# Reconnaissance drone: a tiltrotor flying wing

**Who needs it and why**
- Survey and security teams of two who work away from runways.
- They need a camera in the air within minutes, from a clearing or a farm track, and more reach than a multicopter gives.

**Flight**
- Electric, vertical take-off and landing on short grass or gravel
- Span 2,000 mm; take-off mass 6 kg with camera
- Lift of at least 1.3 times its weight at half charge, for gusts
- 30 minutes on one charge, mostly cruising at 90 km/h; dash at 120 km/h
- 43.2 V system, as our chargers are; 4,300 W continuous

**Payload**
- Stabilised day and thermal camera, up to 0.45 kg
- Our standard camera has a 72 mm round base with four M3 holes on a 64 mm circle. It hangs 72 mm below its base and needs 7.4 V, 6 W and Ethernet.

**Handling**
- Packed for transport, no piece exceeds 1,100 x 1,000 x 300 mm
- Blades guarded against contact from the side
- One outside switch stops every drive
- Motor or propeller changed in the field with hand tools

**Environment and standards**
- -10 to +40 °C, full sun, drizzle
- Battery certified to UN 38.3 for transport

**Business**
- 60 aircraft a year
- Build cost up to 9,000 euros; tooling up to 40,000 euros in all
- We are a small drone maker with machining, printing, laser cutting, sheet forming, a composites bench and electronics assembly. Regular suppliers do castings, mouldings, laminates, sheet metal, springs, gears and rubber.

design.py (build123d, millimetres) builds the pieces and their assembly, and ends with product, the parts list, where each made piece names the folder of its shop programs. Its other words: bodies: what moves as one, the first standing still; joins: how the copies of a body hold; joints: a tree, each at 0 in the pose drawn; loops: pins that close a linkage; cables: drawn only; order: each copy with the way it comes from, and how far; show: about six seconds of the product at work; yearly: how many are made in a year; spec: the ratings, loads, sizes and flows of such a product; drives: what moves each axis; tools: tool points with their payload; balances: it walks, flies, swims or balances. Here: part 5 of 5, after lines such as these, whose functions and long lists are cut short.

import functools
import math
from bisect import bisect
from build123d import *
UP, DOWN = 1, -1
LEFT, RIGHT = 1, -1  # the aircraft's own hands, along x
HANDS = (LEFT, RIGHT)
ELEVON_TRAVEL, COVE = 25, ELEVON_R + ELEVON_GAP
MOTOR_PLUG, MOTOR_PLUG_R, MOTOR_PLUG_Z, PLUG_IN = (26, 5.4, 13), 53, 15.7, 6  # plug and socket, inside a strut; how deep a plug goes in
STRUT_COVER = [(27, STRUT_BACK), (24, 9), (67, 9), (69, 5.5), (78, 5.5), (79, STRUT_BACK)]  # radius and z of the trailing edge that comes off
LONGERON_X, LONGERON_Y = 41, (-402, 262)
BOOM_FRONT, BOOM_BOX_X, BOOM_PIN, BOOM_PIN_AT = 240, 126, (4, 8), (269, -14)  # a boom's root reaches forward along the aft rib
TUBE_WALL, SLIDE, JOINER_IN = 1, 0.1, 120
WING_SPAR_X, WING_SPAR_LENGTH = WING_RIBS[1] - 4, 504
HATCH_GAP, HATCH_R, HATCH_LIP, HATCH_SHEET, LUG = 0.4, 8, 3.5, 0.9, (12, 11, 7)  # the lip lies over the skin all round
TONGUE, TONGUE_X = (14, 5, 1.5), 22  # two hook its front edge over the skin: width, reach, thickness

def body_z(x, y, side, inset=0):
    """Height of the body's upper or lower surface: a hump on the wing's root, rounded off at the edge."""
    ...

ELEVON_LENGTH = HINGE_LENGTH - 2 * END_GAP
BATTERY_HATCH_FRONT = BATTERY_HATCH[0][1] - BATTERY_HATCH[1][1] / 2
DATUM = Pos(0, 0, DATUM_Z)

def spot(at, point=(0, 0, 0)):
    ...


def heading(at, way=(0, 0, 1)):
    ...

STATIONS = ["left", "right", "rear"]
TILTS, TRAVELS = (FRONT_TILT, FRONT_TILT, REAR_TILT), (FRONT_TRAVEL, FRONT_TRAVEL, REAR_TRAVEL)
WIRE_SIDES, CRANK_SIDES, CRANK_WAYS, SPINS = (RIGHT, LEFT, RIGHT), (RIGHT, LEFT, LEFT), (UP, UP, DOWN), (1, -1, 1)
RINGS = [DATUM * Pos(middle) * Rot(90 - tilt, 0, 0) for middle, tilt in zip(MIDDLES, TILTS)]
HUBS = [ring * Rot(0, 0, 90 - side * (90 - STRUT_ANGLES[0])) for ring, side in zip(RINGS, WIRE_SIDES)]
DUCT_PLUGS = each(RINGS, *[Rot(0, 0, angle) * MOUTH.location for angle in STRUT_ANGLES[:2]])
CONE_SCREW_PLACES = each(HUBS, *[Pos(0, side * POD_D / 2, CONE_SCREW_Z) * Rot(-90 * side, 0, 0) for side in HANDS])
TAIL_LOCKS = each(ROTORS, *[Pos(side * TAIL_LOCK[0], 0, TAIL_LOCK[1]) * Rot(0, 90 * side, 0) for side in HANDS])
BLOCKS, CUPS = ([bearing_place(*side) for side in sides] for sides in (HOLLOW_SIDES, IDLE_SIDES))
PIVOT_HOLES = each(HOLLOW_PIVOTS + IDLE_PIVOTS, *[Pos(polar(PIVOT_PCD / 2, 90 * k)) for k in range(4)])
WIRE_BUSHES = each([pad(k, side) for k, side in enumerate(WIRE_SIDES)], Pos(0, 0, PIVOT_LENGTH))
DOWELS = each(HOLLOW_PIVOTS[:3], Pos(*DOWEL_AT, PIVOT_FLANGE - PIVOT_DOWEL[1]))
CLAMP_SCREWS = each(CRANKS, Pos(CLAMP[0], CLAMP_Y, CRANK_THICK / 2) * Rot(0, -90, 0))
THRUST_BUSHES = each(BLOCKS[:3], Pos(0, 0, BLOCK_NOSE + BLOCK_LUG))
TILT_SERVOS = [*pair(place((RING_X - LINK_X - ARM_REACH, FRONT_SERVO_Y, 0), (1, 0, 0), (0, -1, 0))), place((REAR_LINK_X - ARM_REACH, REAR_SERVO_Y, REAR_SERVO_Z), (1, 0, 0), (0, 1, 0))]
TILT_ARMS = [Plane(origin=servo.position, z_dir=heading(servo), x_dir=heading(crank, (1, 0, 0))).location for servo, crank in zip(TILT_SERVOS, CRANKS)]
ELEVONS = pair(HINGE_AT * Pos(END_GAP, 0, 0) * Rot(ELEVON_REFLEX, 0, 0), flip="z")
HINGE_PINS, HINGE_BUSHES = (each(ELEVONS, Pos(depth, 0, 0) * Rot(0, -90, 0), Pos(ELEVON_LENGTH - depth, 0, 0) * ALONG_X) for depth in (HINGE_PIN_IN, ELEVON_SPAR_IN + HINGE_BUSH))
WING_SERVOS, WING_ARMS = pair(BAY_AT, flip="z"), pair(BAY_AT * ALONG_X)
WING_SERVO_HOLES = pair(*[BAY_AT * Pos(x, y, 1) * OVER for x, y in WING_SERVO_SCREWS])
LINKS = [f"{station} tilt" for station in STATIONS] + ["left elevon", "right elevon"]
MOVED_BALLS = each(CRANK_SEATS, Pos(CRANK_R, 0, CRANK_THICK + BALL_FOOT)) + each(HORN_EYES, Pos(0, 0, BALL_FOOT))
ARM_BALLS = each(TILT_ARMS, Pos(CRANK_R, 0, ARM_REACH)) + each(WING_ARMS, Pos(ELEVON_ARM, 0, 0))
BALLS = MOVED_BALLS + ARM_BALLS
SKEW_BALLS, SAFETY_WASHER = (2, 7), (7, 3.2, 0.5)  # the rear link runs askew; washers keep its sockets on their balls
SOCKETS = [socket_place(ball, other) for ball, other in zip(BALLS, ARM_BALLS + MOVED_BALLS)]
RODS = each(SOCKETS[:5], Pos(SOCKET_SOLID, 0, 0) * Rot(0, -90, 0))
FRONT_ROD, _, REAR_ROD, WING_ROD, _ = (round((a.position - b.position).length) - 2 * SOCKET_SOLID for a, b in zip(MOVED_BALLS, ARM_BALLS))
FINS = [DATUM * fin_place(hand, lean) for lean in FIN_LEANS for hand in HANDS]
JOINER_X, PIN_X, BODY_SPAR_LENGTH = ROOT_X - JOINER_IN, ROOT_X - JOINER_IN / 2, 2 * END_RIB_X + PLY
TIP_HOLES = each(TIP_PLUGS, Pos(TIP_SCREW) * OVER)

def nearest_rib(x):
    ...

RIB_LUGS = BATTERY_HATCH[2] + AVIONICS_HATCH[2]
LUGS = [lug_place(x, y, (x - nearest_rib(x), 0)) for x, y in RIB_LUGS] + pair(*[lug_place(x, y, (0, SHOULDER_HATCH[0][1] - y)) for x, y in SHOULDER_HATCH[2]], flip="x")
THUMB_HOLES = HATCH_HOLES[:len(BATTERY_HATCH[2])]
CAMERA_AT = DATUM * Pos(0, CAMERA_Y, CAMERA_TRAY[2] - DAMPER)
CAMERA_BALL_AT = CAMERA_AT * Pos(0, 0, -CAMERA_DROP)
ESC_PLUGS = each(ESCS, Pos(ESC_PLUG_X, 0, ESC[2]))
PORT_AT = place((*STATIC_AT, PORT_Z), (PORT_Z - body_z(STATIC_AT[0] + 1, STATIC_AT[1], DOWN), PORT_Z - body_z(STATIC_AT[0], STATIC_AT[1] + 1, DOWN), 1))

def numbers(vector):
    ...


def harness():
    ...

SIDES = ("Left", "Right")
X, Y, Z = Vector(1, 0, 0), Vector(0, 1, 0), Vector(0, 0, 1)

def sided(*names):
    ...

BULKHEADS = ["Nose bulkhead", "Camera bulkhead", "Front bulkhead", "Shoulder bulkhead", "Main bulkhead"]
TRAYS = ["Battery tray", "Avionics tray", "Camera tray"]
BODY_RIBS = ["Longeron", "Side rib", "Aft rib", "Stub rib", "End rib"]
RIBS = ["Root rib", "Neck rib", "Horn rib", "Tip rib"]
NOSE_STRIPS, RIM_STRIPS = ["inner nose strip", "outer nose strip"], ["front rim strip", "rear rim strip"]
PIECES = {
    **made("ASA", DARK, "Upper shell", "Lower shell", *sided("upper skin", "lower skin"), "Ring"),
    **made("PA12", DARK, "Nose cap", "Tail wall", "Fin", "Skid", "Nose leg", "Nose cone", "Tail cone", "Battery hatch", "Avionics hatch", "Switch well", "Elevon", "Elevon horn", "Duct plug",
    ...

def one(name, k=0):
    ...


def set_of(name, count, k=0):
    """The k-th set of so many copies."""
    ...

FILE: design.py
def joined(how, first, *others):
    return [[first, other, how] for other in others]


def put(copies, way=None, travel=15):
    return {"put": [copies] if isinstance(copies, str) else copies, **({"from": numbers(way), "travel": travel} if way else {})}


def fit(name, places, ks, travel=15):
    """Copies that go in along their own axes, such as screws and inserts."""
    return [put(one(name, k), heading(places[k]), travel) for k in ks]


def group(name, steps, way, travel):
    return [{"group": name, "steps": steps}, put(f"@{name}", way, travel)]


def hinge(name, on, moves, at, axis, limits=None):
    return {"name": name, "type": "hinge", "on": on, "moves": moves, "at": numbers(at.position), "axis": numbers(axis), **({"range": limits} if limits else {})}


PROPELLERS = ["Left propeller-1", "Right propeller-1", "Left propeller-2"]
ROD_COPIES = ["Front rod-1", "Front rod-2", "Rear rod-1", "Elevon rod-1", "Elevon rod-2"]
PIVOTS = [*set_of("Hollow pivot", 3), "Wire pivot-1", *set_of("Idle pivot", 2)]
INNER_RINGS = set_of("Tilt bearing inner ring", 4) + set_of("Idle bearing inner ring", 2)
OUTER_RINGS = set_of("Tilt bearing outer ring", 4) + set_of("Idle bearing outer ring", 2)
RING_PIVOTS, WIRE_PIVOTS = [(0, 4), (1, 5), (2, 3)], (0, 1, 3)
BLOCK_SEATS = ["Left shoulder wall-1", "Right shoulder wall-1", "Left boom-1", "Right boom-1"]
SERVO_RIBS = ["Side rib-1", "Side rib-2", "Aft rib-1"]
LUG_SEATS = [one("Longeron" if abs(nearest_rib(x)) == LONGERON_X else "Aft rib", x < 0) for x, _ in RIB_LUGS] + 4 * ["Shoulder bulkhead-1", "Main bulkhead-1"]
ESC_SEATS = 4 * ["Shoulder bulkhead-1"] + 2 * ["Aft rib-2"]
SHELLS = ["Upper shell-1", "Lower shell-1"]
BELLY_SCREWS = len(LUGS) - len(THUMB_HOLES)


def ball_copies(k):
    return [one("Link ball", k), one("Link screw", k)] + [one("Safety washer", n) for n, ball in enumerate(SKEW_BALLS) if ball == k]


def bodies():
    moving = {"frame": ["Lower shell-1"], "camera yoke": ["Camera yoke-1"], "camera ball": ["Camera ball-1"]}
    for k, station in enumerate(STATIONS):
        moving[f"{station} ring"] = [one(name, k) for name in ("Ring", "Motor hub", "Motor stator", "Nose cone", "Wire bush", "Crank", "Clamp screw", "Pivot dowel")] + ball_copies(k)
        moving[f"{station} ring"] += [one(name, k) for name in ("Spider", "Strut cover", "Strut screw", "Lead grommet", "Motor plug", "Motor socket")]
        for name, count in (("Motor screw", 4), ("Hub insert", 3), ("Hub screw", 3), ("Cone screw", 2), ("Duct plug", 2)):
            moving[f"{station} ring"] += set_of(name, count, k)
        for n in RING_PIVOTS[k]:
            moving[f"{station} ring"] += [PIVOTS[n], INNER_RINGS[n], *set_of("Ring insert", 4, n), *set_of("Pivot screw", 4, n)]
        moving[f"{station} rotor"] = [PROPELLERS[k]] + [one(name, k) for name in ("Motor rotor", "Propeller bush", "Propeller washer", "Propeller nut", "Tail cone", "Tail insert")] + set_of("Tail screw", 2, k)
    for k, link in enumerate(LINKS[3:]):
        moving[link] = [one(name, k) for name in ("Elevon spar", "Elevon horn", "Horn insert")] + set_of("Elevon", 2, k) + set_of("Hinge bush", 2, k) + set_of("Hinge pin", 2, k) + ball_copies(3 + k)
    for k, (link, arm) in enumerate(zip(LINKS, set_of("Tilt servo arm", 3) + set_of("Wing servo arm", 2))):
        moving[f"{link} arm"] = [arm, *ball_copies(5 + k)]
        moving[f"{link} rod"] = [ROD_COPIES[k], one("Link socket", k), one("Link socket", 5 + k)]
    moving["rear tilt rod"].append("Rod sleeve-1")
    return moving


# Screws in metal are locked with a medium threadlocker; the pivot screws have a nylon patch instead, which does not crack the rings' ASA
# A tail cone's taper only centres it: its thread on the shaft draws it there, is turned on to the next notch, and two screws in the skirt's notches lock it for both ways of turning
def joins():
    found = joined("glue", "Upper shell-1", "Lower shell-1", "Antenna window-1")
    for name in BULKHEADS:
        found += joined("glue", one(name), *SHELLS, *set_of("Longeron", 2))
    for copy in [*map(one, TRAYS), "Battery stop-1", "Leg mount-1", "Tail spar-1"]:
        found += joined("glue", copy, *set_of("Longeron", 2))
    found += joined("glue", "Battery tray-1", "Battery stop-1") + joined("glue", "Leg mount-1", "Camera bulkhead-1", "Lower shell-1")
    found += joined("press", "Leg mount-1", *set_of("Leg insert", 2)) + joined("press", "Nose leg-1", "Foot insert-1") + joined("glue", "Rear rod-1", "Rod sleeve-1")
    for copy in [*BLOCK_SEATS, "Tail wall-1", *map(one, sided(*RIM_STRIPS))] + [copy for name in BODY_RIBS for copy in set_of(name, 2)]:
        found += joined("glue", copy, *SHELLS)
    for k, side in enumerate(SIDES):
        skins, horn, tray = [one(f"{side} upper skin"), one(f"{side} lower skin")], one(f"{side} horn"), one(f"{side} servo tray")
        ribs = [one(name, k) for name in RIBS]
        found += joined("glue", *skins)
        for copy in (*ribs, one("Rear web", k), one(f"{side} wing core"), horn, *[one(f"{side} {name}") for name in ("hinge block", *NOSE_STRIPS)]):
            found += joined("glue", copy, *skins)
        found += joined("glue", one(f"{side} wing core"), one("Wing spar", k), *ribs) + joined("press", one(f"{side} front rim strip"), one("Nose insert", k))
        found += joined("glue", one("Aft rib", k), one(f"{side} boom"), "Tail spar-1", one("Boom pin", k)) + joined("glue", one(f"{side} boom"), "Tail spar-1", one("Boom pin", k))
        found += joined("glue", tray, skins[1])
        found += joined("glue", "Main spar-1", *[one(name, k) for name in BODY_RIBS]) + joined("glue", one("Pin tube", k), one("Stub rib", k), one("End rib", k))
        found += joined("glue", "Main bulkhead-1", *[one(name, k) for name in BODY_RIBS[1:]]) + joined("glue", "Shoulder bulkhead-1", one("Side rib", k))
        found += joined("glue", one("Joiner", k), *ribs[:3]) + joined("glue", one("Wing pin", k), *ribs[:2]) + joined("glue", one("Wing spar", k), *ribs[1:], one("Tip plug", k))
        found += joined("glue", ribs[0], one("Wing latch", k), one("Wing plug", k)) + joined("glue", one("End rib", k), one("Latch seat", k), one("Wing socket", k))
        found += joined("glue", one(f"{side} boom"), one("Fin", k), one("Fin", 2 + k)) + joined("glue", one("Skid", k), one("Fin", 2 + k))
        found += joined("glue", one("Elevon spar", k), *set_of("Elevon", 2, k), *set_of("Hinge bush", 2, k)) + joined("glue", one("Elevon", 2 * k), one("Elevon", 2 * k + 1), one("Elevon horn", k))
        found += [[bush, pin, "glue"] for bush, pin in zip(set_of("Hinge bush", 2, k), set_of("Hinge pin", 2, k))] + joined("glue", one("Bearing cup", k), horn)
        found += joined("press", one("Elevon horn", k), one("Horn insert", k)) + joined("press", tray, *set_of("Tray insert", 2, k), *set_of("Hatch insert", 2, len(LUGS) // 2 + k))
        found += joined("press", one(f"{side} boom"), one("Lock insert", k)) + joined("press", one("Wing latch", k), one("Lock insert", 2 + k)) + joined("press", one("Tip plug", k), one("Tip insert", k))
    for k in range(3):
        found += joined("glue", one("Ring", k), one("Spider", k), *set_of("Duct plug", 2, k)) + joined("glue", one("Spider", k), one("Motor socket", k))
        found += joined("press", one("Spider", k), *set_of("Hub insert", 3, k)) + joined("press", one("Motor plug", k), one("Motor socket", k))
        found += joined("press", one("Tail cone", k), one("Tail insert", k)) + joined("press", PIVOTS[k], one("Pivot dowel", k)) + joined("press", one("Controller plug", k), one("Speed controller", k))
        found += joined("overmould", PROPELLERS[k], one("Propeller bush", k)) + joined("clamp", one("Crank", k), PIVOTS[k]) + joined("press", one("Bearing block", k), one("Thrust bush", k))
        found += joined("glue", one("Servo bracket", k), SERVO_RIBS[k]) + joined("press", one("Servo bracket", k), *set_of("Bracket insert", 4, k))
        found += joined("press", one("Wire bush", k), PIVOTS[WIRE_PIVOTS[k]]) + joined("press", one("Ring", k), *[copy for n in RING_PIVOTS[k] for copy in set_of("Ring insert", 4, n)])
    for k, seat in enumerate(set_of("Bearing block", 4) + set_of("Bearing cup", 2)):
        found += joined("press", seat, OUTER_RINGS[k])
    for k, seat in enumerate(BLOCK_SEATS):
        found += joined("press", seat, *set_of("Block insert", 2, k))
    for k, seat in enumerate(LUG_SEATS):
        found += joined("glue", one("Hatch lug", k), seat) + joined("press", one("Hatch lug", k), one("Hatch insert", k))
    for k, seat in enumerate(ESC_SEATS):
        found += joined("glue", one("Hatch lug", len(LUGS) + k), seat) + joined("press", one("Hatch lug", len(LUGS) + k), one("Controller insert", k))
    # Radio, antennas, sensor, receiver and compass sit on double-sided foam tape, which can be cut through
    found += joined("glue", "Satellite receiver-1", "Antenna window-1") + joined("glue", "Avionics tray-1", "Radio-1", "Radio antenna-1") + joined("glue", "Longeron-1", "Radio antenna-2")
    found += joined("glue", "Nose cap-1", "Airspeed probe-1", "Airspeed sensor-1", "Compass-1") + joined("glue", "Lower shell-1", "Switch well-1", "Camera well-1", "Static port-1")
    found += joined("glue", "Camera well-1", "Camera tray-1") + joined("press", "Switch well-1", *set_of("Plate insert", 2))
    return found + joined("tie", "Battery-1", *set_of("Battery strap", 2))


LINK_AXES = [-X, -X, -X, heading(ELEVONS[0], -X), heading(ELEVONS[1], X)]


def joints():
    found = []
    for k, station in enumerate(STATIONS):
        found += [hinge(LINKS[k], "frame", f"{station} ring", RINGS[k], -X, [-TILTS[k], TRAVELS[k] - TILTS[k]]),
                  hinge(f"{station} rotor", f"{station} ring", f"{station} rotor", RINGS[k], heading(RINGS[k]) * SPINS[k])]
    found += [hinge(link, "frame", link, at, axis, [-ELEVON_TRAVEL, ELEVON_TRAVEL]) for link, at, axis in zip(LINKS[3:], ELEVONS, LINK_AXES[3:])]
    for k, (link, arm) in enumerate(zip(LINKS, TILT_ARMS + WING_ARMS)):
        found += [hinge(f"{link} arm", "frame", f"{link} arm", arm, LINK_AXES[k]), hinge(f"{link} rod", f"{link} arm", f"{link} rod", ARM_BALLS[k], LINK_AXES[k])]
    return found + [hinge("camera pan", "frame", "camera yoke", CAMERA_AT, Z, [-170, 170]), hinge("camera tilt", "camera yoke", "camera ball", CAMERA_BALL_AT, X, [-20, 90])]


def link_steps(k):
    """A rod with a ball link screwed on each end."""
    sleeve = [put("Rod sleeve-1", heading(RODS[k]), REAR_ROD)] if k in SKEW_BALLS else []
    return [put(ROD_COPIES[k]), *sleeve] + [put([one("Link socket", n), one("Link ball", n)], heading(SOCKETS[n], -X)) for n in (k, 5 + k)]


def ball_steps(k, travel=15):
    """Its washer, where it has one, and its screw."""
    return [put(copy, heading(BALLS[k]), travel) for copy in ball_copies(k)[:0:-1]]

def nacelle_steps(k):
    ahead, aft, (r1, z1), (r2, z2) = heading(RINGS[k]), -heading(RINGS[k]), *STRUT_COVER[:2]
    motor = [put(one("Motor hub", k)), put([one(name, k) for name in ("Motor stator", "Motor rotor", "Lead grommet")], ahead, 110), put(set_of("Motor screw", 4, k), aft)]
    steps = [put(one("Ring", k)), put(one("Spider", k), aft, 70), put(set_of("Hub insert", 3, k), aft), put(one("Motor socket", k), aft, 25), *fit("Duct plug", DUCT_PLUGS, (2 * k, 2 * k + 1))]
    steps += [*group(f"{STATIONS[k]} motor", motor, aft, 85), put(set_of("Hub screw", 3, k), aft), {"put": [one("Motor plug", k)], "path": [numbers(heading(HUBS[k], -X) * PLUG_IN), numbers(aft * 25)]}]
    steps += [put(one("Strut cover", k), heading(HUBS[k], (r1 - r2, 0, z1 - z2)).normalized(), 10), put(one("Strut screw", k), aft)]
    steps += [put(one("Nose cone", k), ahead), *fit("Cone screw", CONE_SCREW_PLACES, (2 * k, 2 * k + 1))]
    for n in RING_PIVOTS[k]:
        outward = heading(PIVOT_HOLES[4 * n])
        doweled = group(f"{STATIONS[k]} pivot", [put(PIVOTS[n]), put(one("Pivot dowel", n), -outward)], outward, 15) if n < len(DOWELS) else [put(PIVOTS[n], outward)]
        steps += [put(set_of("Ring insert", 4, n), outward), *doweled, put(set_of("Pivot screw", 4, n), outward)]
    steps += fit("Wire bush", WIRE_BUSHES, [k]) + group(f"{STATIONS[k]} propeller", [put(one("Propeller bush", k)), put(PROPELLERS[k], aft, 25)], aft, 45)
    steps += [put(one("Propeller washer", k), aft, 25), put(one("Propeller nut", k), aft, 25)]
    return steps + group(f"{STATIONS[k]} tail cone", [put(one("Tail cone", k)), put(one("Tail insert", k), ahead)], aft, 25) + fit("Tail screw", TAIL_LOCKS, (2 * k, 2 * k + 1))


def bearing_steps(k, seat):
    return [put(seat), put([OUTER_RINGS[k], INNER_RINGS[k]], -heading((BLOCKS + CUPS)[k])), *fit("Thrust bush", THRUST_BUSHES, [k] if k < len(THRUST_BUSHES) else [])]


# A wing is bonded in its lower forming cradle, with joiner and pin in the sockets of a jig that stands for the body and the tilt axis
def wing_steps(k):
    side, out, span = SIDES[k], X * HANDS[k], heading(ELEVONS[k], X)
    under, tray = heading(WING_SERVO_HOLES[2 * k]), one(f"{side} servo tray")
    steps = [put(one(f"{side} lower skin")), *[put(one(f"{side} {name}"), Z, 30) for name in NOSE_STRIPS], put([one(name, k) for name in RIBS], Z, 40)]
    steps += [put(one("Rear web", k), Z, 40), put(one("Wing spar", k), span, WING_SPAR_LENGTH + 20)]
    steps += [put([one("Joiner", k), one("Wing pin", k)], -out, 160), put(one("Wing plug", k), -out)]
    steps += group(f"{side} latch", [put(one("Wing latch", k)), put(one("Lock insert", 2 + k), -Z)], out, 30)
    steps += group(f"{side} tray", [put(tray), put(set_of("Tray insert", 2, k), under), put(set_of("Hatch insert", 2, len(LUGS) // 2 + k), -Z)], Z, 40)
    steps += group(f"{side} horn", [put(one(f"{side} horn")), *group(f"{side} idle bearing", bearing_steps(4 + k, one("Bearing cup", k)), -out, 15)], Z, 40)
    steps += [put(one(f"{side} hinge block"), Z), put(one(f"{side} upper skin"), Z, 50), {"put": [one(f"{side} wing core")], "in_place": "poured"}]
    elevon = [put(one("Elevon spar", k)), *[put(one("Elevon", 2 * k + n), span * way, ELEVON_LENGTH / 2 + 10) for n, way in enumerate((-1, 1))]]
    elevon += fit("Hinge bush", HINGE_BUSHES, (2 * k, 2 * k + 1), 20) + fit("Hinge pin", HINGE_PINS, (2 * k, 2 * k + 1), 25) + [put(one("Elevon horn", k), under), put(one("Horn insert", k), span)]
    steps += group(f"{side} tip plug", [put(one("Tip plug", k)), *fit("Tip insert", TIP_HOLES, [k])], span, 25)
    steps += group(f"{side} elevon", elevon, span, 20) + [put(one(f"{side} winglet"), span, 35), *fit("Winglet screw", TIP_HOLES, [k])]
    steps += [put([one("Wing servo", k), one("Wing servo arm", k)], under, 35), put(set_of("Wing servo screw", 2, k), under, 25)]
    steps += [put(one(f"{side} servo cover"), under, 30), put(set_of("Hatch screw", 2, BELLY_SCREWS // 2 + k), -Z)]
    return steps + group(f"{side} elevon link", link_steps(3 + k), under, 20) + fit("Link screw", BALLS, (3 + k, 8 + k))


def controller_steps(k, far):
    """Two lugs with inserts go on the far face of the plywood; the screws go in from the hatch's side."""
    steps = []
    for n in (2 * k, 2 * k + 1):
        steps += group(f"controller lug {n + 1}", [put(one("Hatch lug", len(LUGS) + n)), put(one("Controller insert", n), -far)], far, 10)
    cooled = [put(one("Speed controller", k)), put(one("Fan", k), -far), put(set_of("Fan screw", 2, k), -far, 20)]
    return steps + group(f"{STATIONS[k]} controller", cooled, -far, 15) + [put(set_of("Controller screw", 2, k), -far, 30)]


def servo_steps(k):
    outward = heading(TILT_SERVOS[k])
    steps = [put(one("Servo bracket", k), outward), put(set_of("Bracket insert", 4, k), outward)]
    steps += [put([one("Tilt servo", k), one("Tilt servo arm", k)], outward, 32), put(set_of("Tilt servo screw", 4, k), outward)]
    crank = [put(one("Crank", k), -heading(BALLS[k])), *ball_steps(k)] if k < 2 else []
    return steps + group(f"{LINKS[k]} link", link_steps(k) + crank, outward, 15) + ball_steps(5 + k)


def frame_steps():
    steps = [put("Longeron-1"), put([one(name) for name in TRAYS], -X), put("Battery stop-1", -X), *group("leg mount", [put("Leg mount-1"), put(set_of("Leg insert", 2), -Z)], -X, 15)]
    steps += [put("Longeron-2", -X), put([one(name) for name in BULKHEADS], Z, 130), put(set_of("Aft rib", 2), -Z, 100), *servo_steps(2), *controller_steps(2, X)]
    steps += [put(set_of("Side rib", 2), -Z, 100), put("Main spar-1", X, BODY_SPAR_LENGTH), *controller_steps(0, -Y), *controller_steps(1, -Y)]
    for k, hand in enumerate(HANDS):
        steps += [put(one("Stub rib", k), X * hand, 70), put(one("End rib", k), X * hand), put(one("Pin tube", k), X * hand, 70), put(one("Latch seat", k), -Z, 25), put(one("Wing socket", k), X * hand)]
    steps += [put(set_of("Standoff", 4) + set_of("Gel mount", 4) + set_of("Damper", 4), -Z), put(set_of("Post nut", 12), Z), put("Tray grommet-1", Z)]
    steps += [put(["Power board-1", "Autopilot-1"], -Z, 90), put(set_of("Post screw", 8), -Z)]
    steps += group("radio", [put("Radio-1"), put("Fan-4", -Z), put(set_of("Fan screw", 2, 3), -Z, 20)], -Z, 60) + [put("Radio antenna-1", Z, 40), put("Radio antenna-2", -X, 8)]
    steps += [put(one("Hatch lug", k), heading(at, Y), 5) for k, at in enumerate(LUGS)] + [put(set_of("Hatch insert", len(LUGS)), -Z)]
    return steps + servo_steps(0) + servo_steps(1)


def order():
    steps = frame_steps()
    lower = [put("Lower shell-1"), *[put(one(name), Z, 30) for name in sided(*RIM_STRIPS)], put(set_of("Nose insert", 2), -Y)]
    lower += [put("Switch well-1", Z, 30), put(set_of("Plate insert", 2), -Z, 30), put("Static port-1", heading(PORT_AT))]
    along_rod = heading(RODS[2])
    for k, hand in enumerate(HANDS):
        steps += group(f"{SIDES[k]} boom", [put(BLOCK_SEATS[2 + k]), put([*set_of("Block insert", 2, 2 + k), one("Lock insert", k)], -Z, 30)], Vector(hand * along_rod.X, along_rod.Y, along_rod.Z), REAR_ROD + 10)
    steps += [put("Tail spar-1", X, 2 * BOOM_BOX_X + 10), *[put(one("Boom pin", k), -X * hand) for k, hand in enumerate(HANDS)]]
    steps += group("lower shell", lower, -Z, 120) + [put("Camera well-1", -Z, 50), put("Tail wall-1", Z, 70)]
    for k, hand in enumerate(HANDS):
        wall = [put(BLOCK_SEATS[k]), put(set_of("Block insert", 2, k), -Z, 25), *group(f"{SIDES[k]} block", bearing_steps(k, one("Bearing block", k)), -X * hand, 25), put(set_of("Block screw", 2, k), -Z, 25)]
        steps += group(f"{SIDES[k]} wall", wall, Z, 60)
    steps += group("upper shell", [put("Upper shell-1"), put("Antenna window-1", -Z), put("Satellite receiver-1", -Z)], Z, 100)
    steps += group("nose", [put("Nose cap-1"), put("Airspeed probe-1", -Y, 45), put("Compass-1", Y), put("Airspeed sensor-1", Z)], -Y, 60) + [put(set_of("Nose screw", 2), -Y, 25)]
    panel = [put("Switch plate-1"), put(["Arming switch-1", "Master switch-1", "Charging socket-1"], Z), put([*set_of("Switch nut", 2), "Socket nut-1"], -Z)]
    steps += group("switch plate", panel, -Z, 45) + [put(set_of("Plate screw", 2), -Z, 30)]
    steps += [put(one("Fin", k), heading(at, (0, 0.5, 1)).normalized(), 25) for k, at in enumerate(FINS)]
    steps += [put(one("Skid", k), heading(at, (0, 0.5, 1)).normalized()) for k, at in enumerate(FINS[2:])]
    rear = nacelle_steps(2)
    for k in RING_PIVOTS[2]:
        rear += group(f"rear block {k - 1}", bearing_steps(k, one("Bearing block", k)), heading(BLOCKS[k]), 30)
    rear += [put("Crank-3", X), *fit("Clamp screw", CLAMP_SCREWS, [2])]
    steps += group("rear nacelle", rear, -Z, 200) + [put(set_of("Block screw", 4, 1), -Z, 30), *ball_steps(2, 30)]
    steps += [put([one(name) for name in sided("boom cover")], -Z, 30), put(set_of("Lock screw", 2), -Z, 25)]
    for k, hand in enumerate(HANDS):
        steps += group(f"{STATIONS[k]} nacelle", nacelle_steps(k), X * hand, 40) + fit("Clamp screw", CLAMP_SCREWS, [k])
        steps += group(f"{STATIONS[k]} wing", wing_steps(k), X * hand, JOINER_IN + 10) + [put(one("Lock screw", 2 + k), -Z, 25)]
    steps += group("nose leg", [put("Nose leg-1"), put("Foot insert-1", -Z), put("Foot-1", -Z, 20)], -Z, 25) + [put(set_of("Leg screw", 2), -Z)]
    steps += [put(["Camera base-1", "Camera yoke-1", "Camera ball-1"], -Z, 45), put(set_of("Post screw", 4, 2), -Z, 40)]
    steps += [{"put": [one("Controller plug", k)], "path": [numbers(heading(at) * (PLUG_IN + 0.5)), [0, 0, -70]]} for k, at in enumerate(ESC_PLUGS)]
    steps += [put("Battery-1", -Z, 100), {"put": set_of("Battery strap", 2), "in_place": "tied"}]
    lip = BATTERY_HATCH_FRONT - HATCH_LIP
    swing = {"at": numbers(spot(DATUM, (0, lip, body_z(TONGUE_X, lip, DOWN)))), "axis": numbers(-X), "angle": 2.5}
    steps += [{"put": ["Battery hatch-1"], "turn": swing, "path": [[0, TONGUE[1] + 1, 0], [0, 0, -30]]}, put(set_of("Thumb screw", 2), -Z)]
    return steps + [put([one(name) for name in ("Avionics hatch", *sided("shoulder hatch"))], -Z, 80), put(set_of("Hatch screw", BELLY_SCREWS), -Z)]


def flight(seconds, turns, tilt, elevons=(0, 0), camera=(0, 0), yaw=0):
    tilts = {link: tilt - drawn + yaw * hand for link, drawn, hand in zip(LINKS, TILTS, (LEFT, RIGHT, 0))}
    move = {**tilts, **{f"{station} rotor": 360 * turns for station in STATIONS}, **dict(zip(LINKS[3:], elevons)), **dict(zip(("camera pan", "camera tilt"), camera))}
    return {"move": move, "seconds": seconds}


product = {
    "name": "Three-ring tiltrotor reconnaissance flying wing",
    "yearly": 60,  # a pilot series
    "pieces": PIECES,
    "bodies": bodies(),
    "joins": joins(),
    "joints": joints(),
    "loops": [{"between": [f"{link} rod", moved], "at": numbers(ball.position), "axis": numbers(axis)}
              for link, moved, ball, axis in zip(LINKS, [f"{station} ring" for station in STATIONS] + LINKS[3:], MOVED_BALLS, LINK_AXES)],
    # A front rotor carries 26 N at 13,000 rpm and 0.54 N m in hover, 72% of its motor's rating. At the pack's 120 A the three lift 1.6 times the weight, and 1.45 times at half charge.
    # Its 94 W of loss leave with the air that bell and propeller draw through the nose inlet and the hub's six vents, and through the hub's wall: 41 to 57 K of rise.
    # Each propeller is balanced, and each tail cone on its own taper
    "drives": [
        *[{"joint": LINKS[k], "by": [one("Tilt servo", k), one("Tilt servo arm", k)], "rated": 1.1, "peak": 3.2, "speed": 300} for k in range(3)],
        *[{"joint": f"{STATIONS[k]} rotor", "by": [one("Motor stator", k), one("Motor rotor", k)], "rated": 0.75, "peak": 0.97, "speed": 104000} for k in range(3)],
        *[{"joint": LINKS[3 + k], "by": [one("Wing servo", k), one("Wing servo arm", k)], "rated": 0.3, "peak": 0.9, "speed": 400} for k in range(2)],
        {"joint": "camera pan", "by": ["Camera base-1", "Camera yoke-1"], "rated": 0.03, "peak": 0.06, "speed": 120},
        {"joint": "camera tilt", "by": ["Camera yoke-1", "Camera ball-1"], "rated": 0.03, "peak": 0.06, "speed": 120},
    ],
    # Washout and reflex trim the wing: level flight at 20 m/s takes 7 degrees of up elevon at most.
    "tools": [{"on": "Camera tray-1", "at": numbers(CAMERA_AT.position), "payload_kg": 0.45}],
    "balances": True,
    # Rails
    #   43.2 V (50 full), 54 A in hover; the autopilot holds the sum to 100 A, or 120 A for 10 s: battery to the power board, 6 AWG pair, anti-spark plug for 100 A continuous and 120 A for 10 s, slow 125 A fuse in the pack.
    #   The master switch works the transistors of the pack's protection board, and so takes every rail off; the pack is charged in place through the socket beside it, at 4 A.
    #   Motor rail, 22 A a branch in hover, 38 A in a climb, 50 A for 10 s: power board to each speed controller, XT60 and 14 AWG pair, each with a slow 40 A fuse, a shunt and a transistor.
    #   7.4 V, 4 x 5 A: four fused converters on the board. Five cores of 0.75 mm2, each with a return and two Micro-Fit contacts of its own, go to the autopilot's servo banks:
    #     left, right and rear tilt from a converter each; the left elevon from the left tilt's converter and the right elevon from the rear tilt's, each through its own 2 A fuse.
    #     The fourth converter feeds only the camera, through a 1.5 A fuse and a lead of its own.
    #   5 V, 2 A: a fifth converter to the autopilot, in one lead with the voltage and current signals; it feeds the radio with its fan, receiver, compass and airspeed sensor.
    #   The arming switch, two poles side by side on four wires, opens the motors' transistors and stops the four 7.4 V converters, and so cuts every drive.
    # Drivers and inputs
    #   3 rotor motors, 31 A in hover, 57 A peak: one 60 A speed controller each, with a signal lead from the autopilot. Three phase wires of 2 mm2 with thin ETFE walls (150 C)
    #     stay in each ring, from a keyed plug at the controller through pivot and rim to a keyed socket in a strut; the motor's short leads plug in there.
    #   4 fans, 5 V 0.14 A: one from each speed controller, and one from the radio. A front one draws outside air through its hood; 14 to 19 W then warm the controller by 40 to 55 K.
    #   3 tilt servos, 4 A at stall, and 2 elevon servos, 1.5 A: driver and angle sensor are inside; a three-core lead each from the autopilot, the elevons' through the wing plugs.
    #   Camera, 0.8 A: a control lead to the autopilot, and an Ethernet lead straight to the radio for its pictures.
    #   Radio with two antennas, satellite receiver, airspeed sensor with hoses to probe and static port: one lead each to the autopilot. The compass shares the airspeed sensor's bus.
    #   There are no brakes.
    # Each lead is laced to the frames that it passes; lacing, small plugs and the slack at autopilot, nose cap and switch plate are left out
    "cables": harness(),
    # Leads are laid before the shells close; a ring's phase wires are threaded on the bench, before their contacts go into plug and socket
    "order": order(),
    "show": [
        flight(1.5, 2, 90),
        flight(0.8, 5, 90, yaw=12),
        flight(1.8, 11, 0, camera=(0, 45)),
        flight(0.8, 14, 0, elevons=(ELEVON_TRAVEL, -ELEVON_TRAVEL), camera=(90, 60)),
        flight(1.1, 18, 0, elevons=(-ELEVON_TRAVEL, ELEVON_TRAVEL), camera=(-90, 30)),
    ],
    "spec": {"size": [2000, None, None], "grams": 6000, "volts": 43.2, "watts": 4300},
}
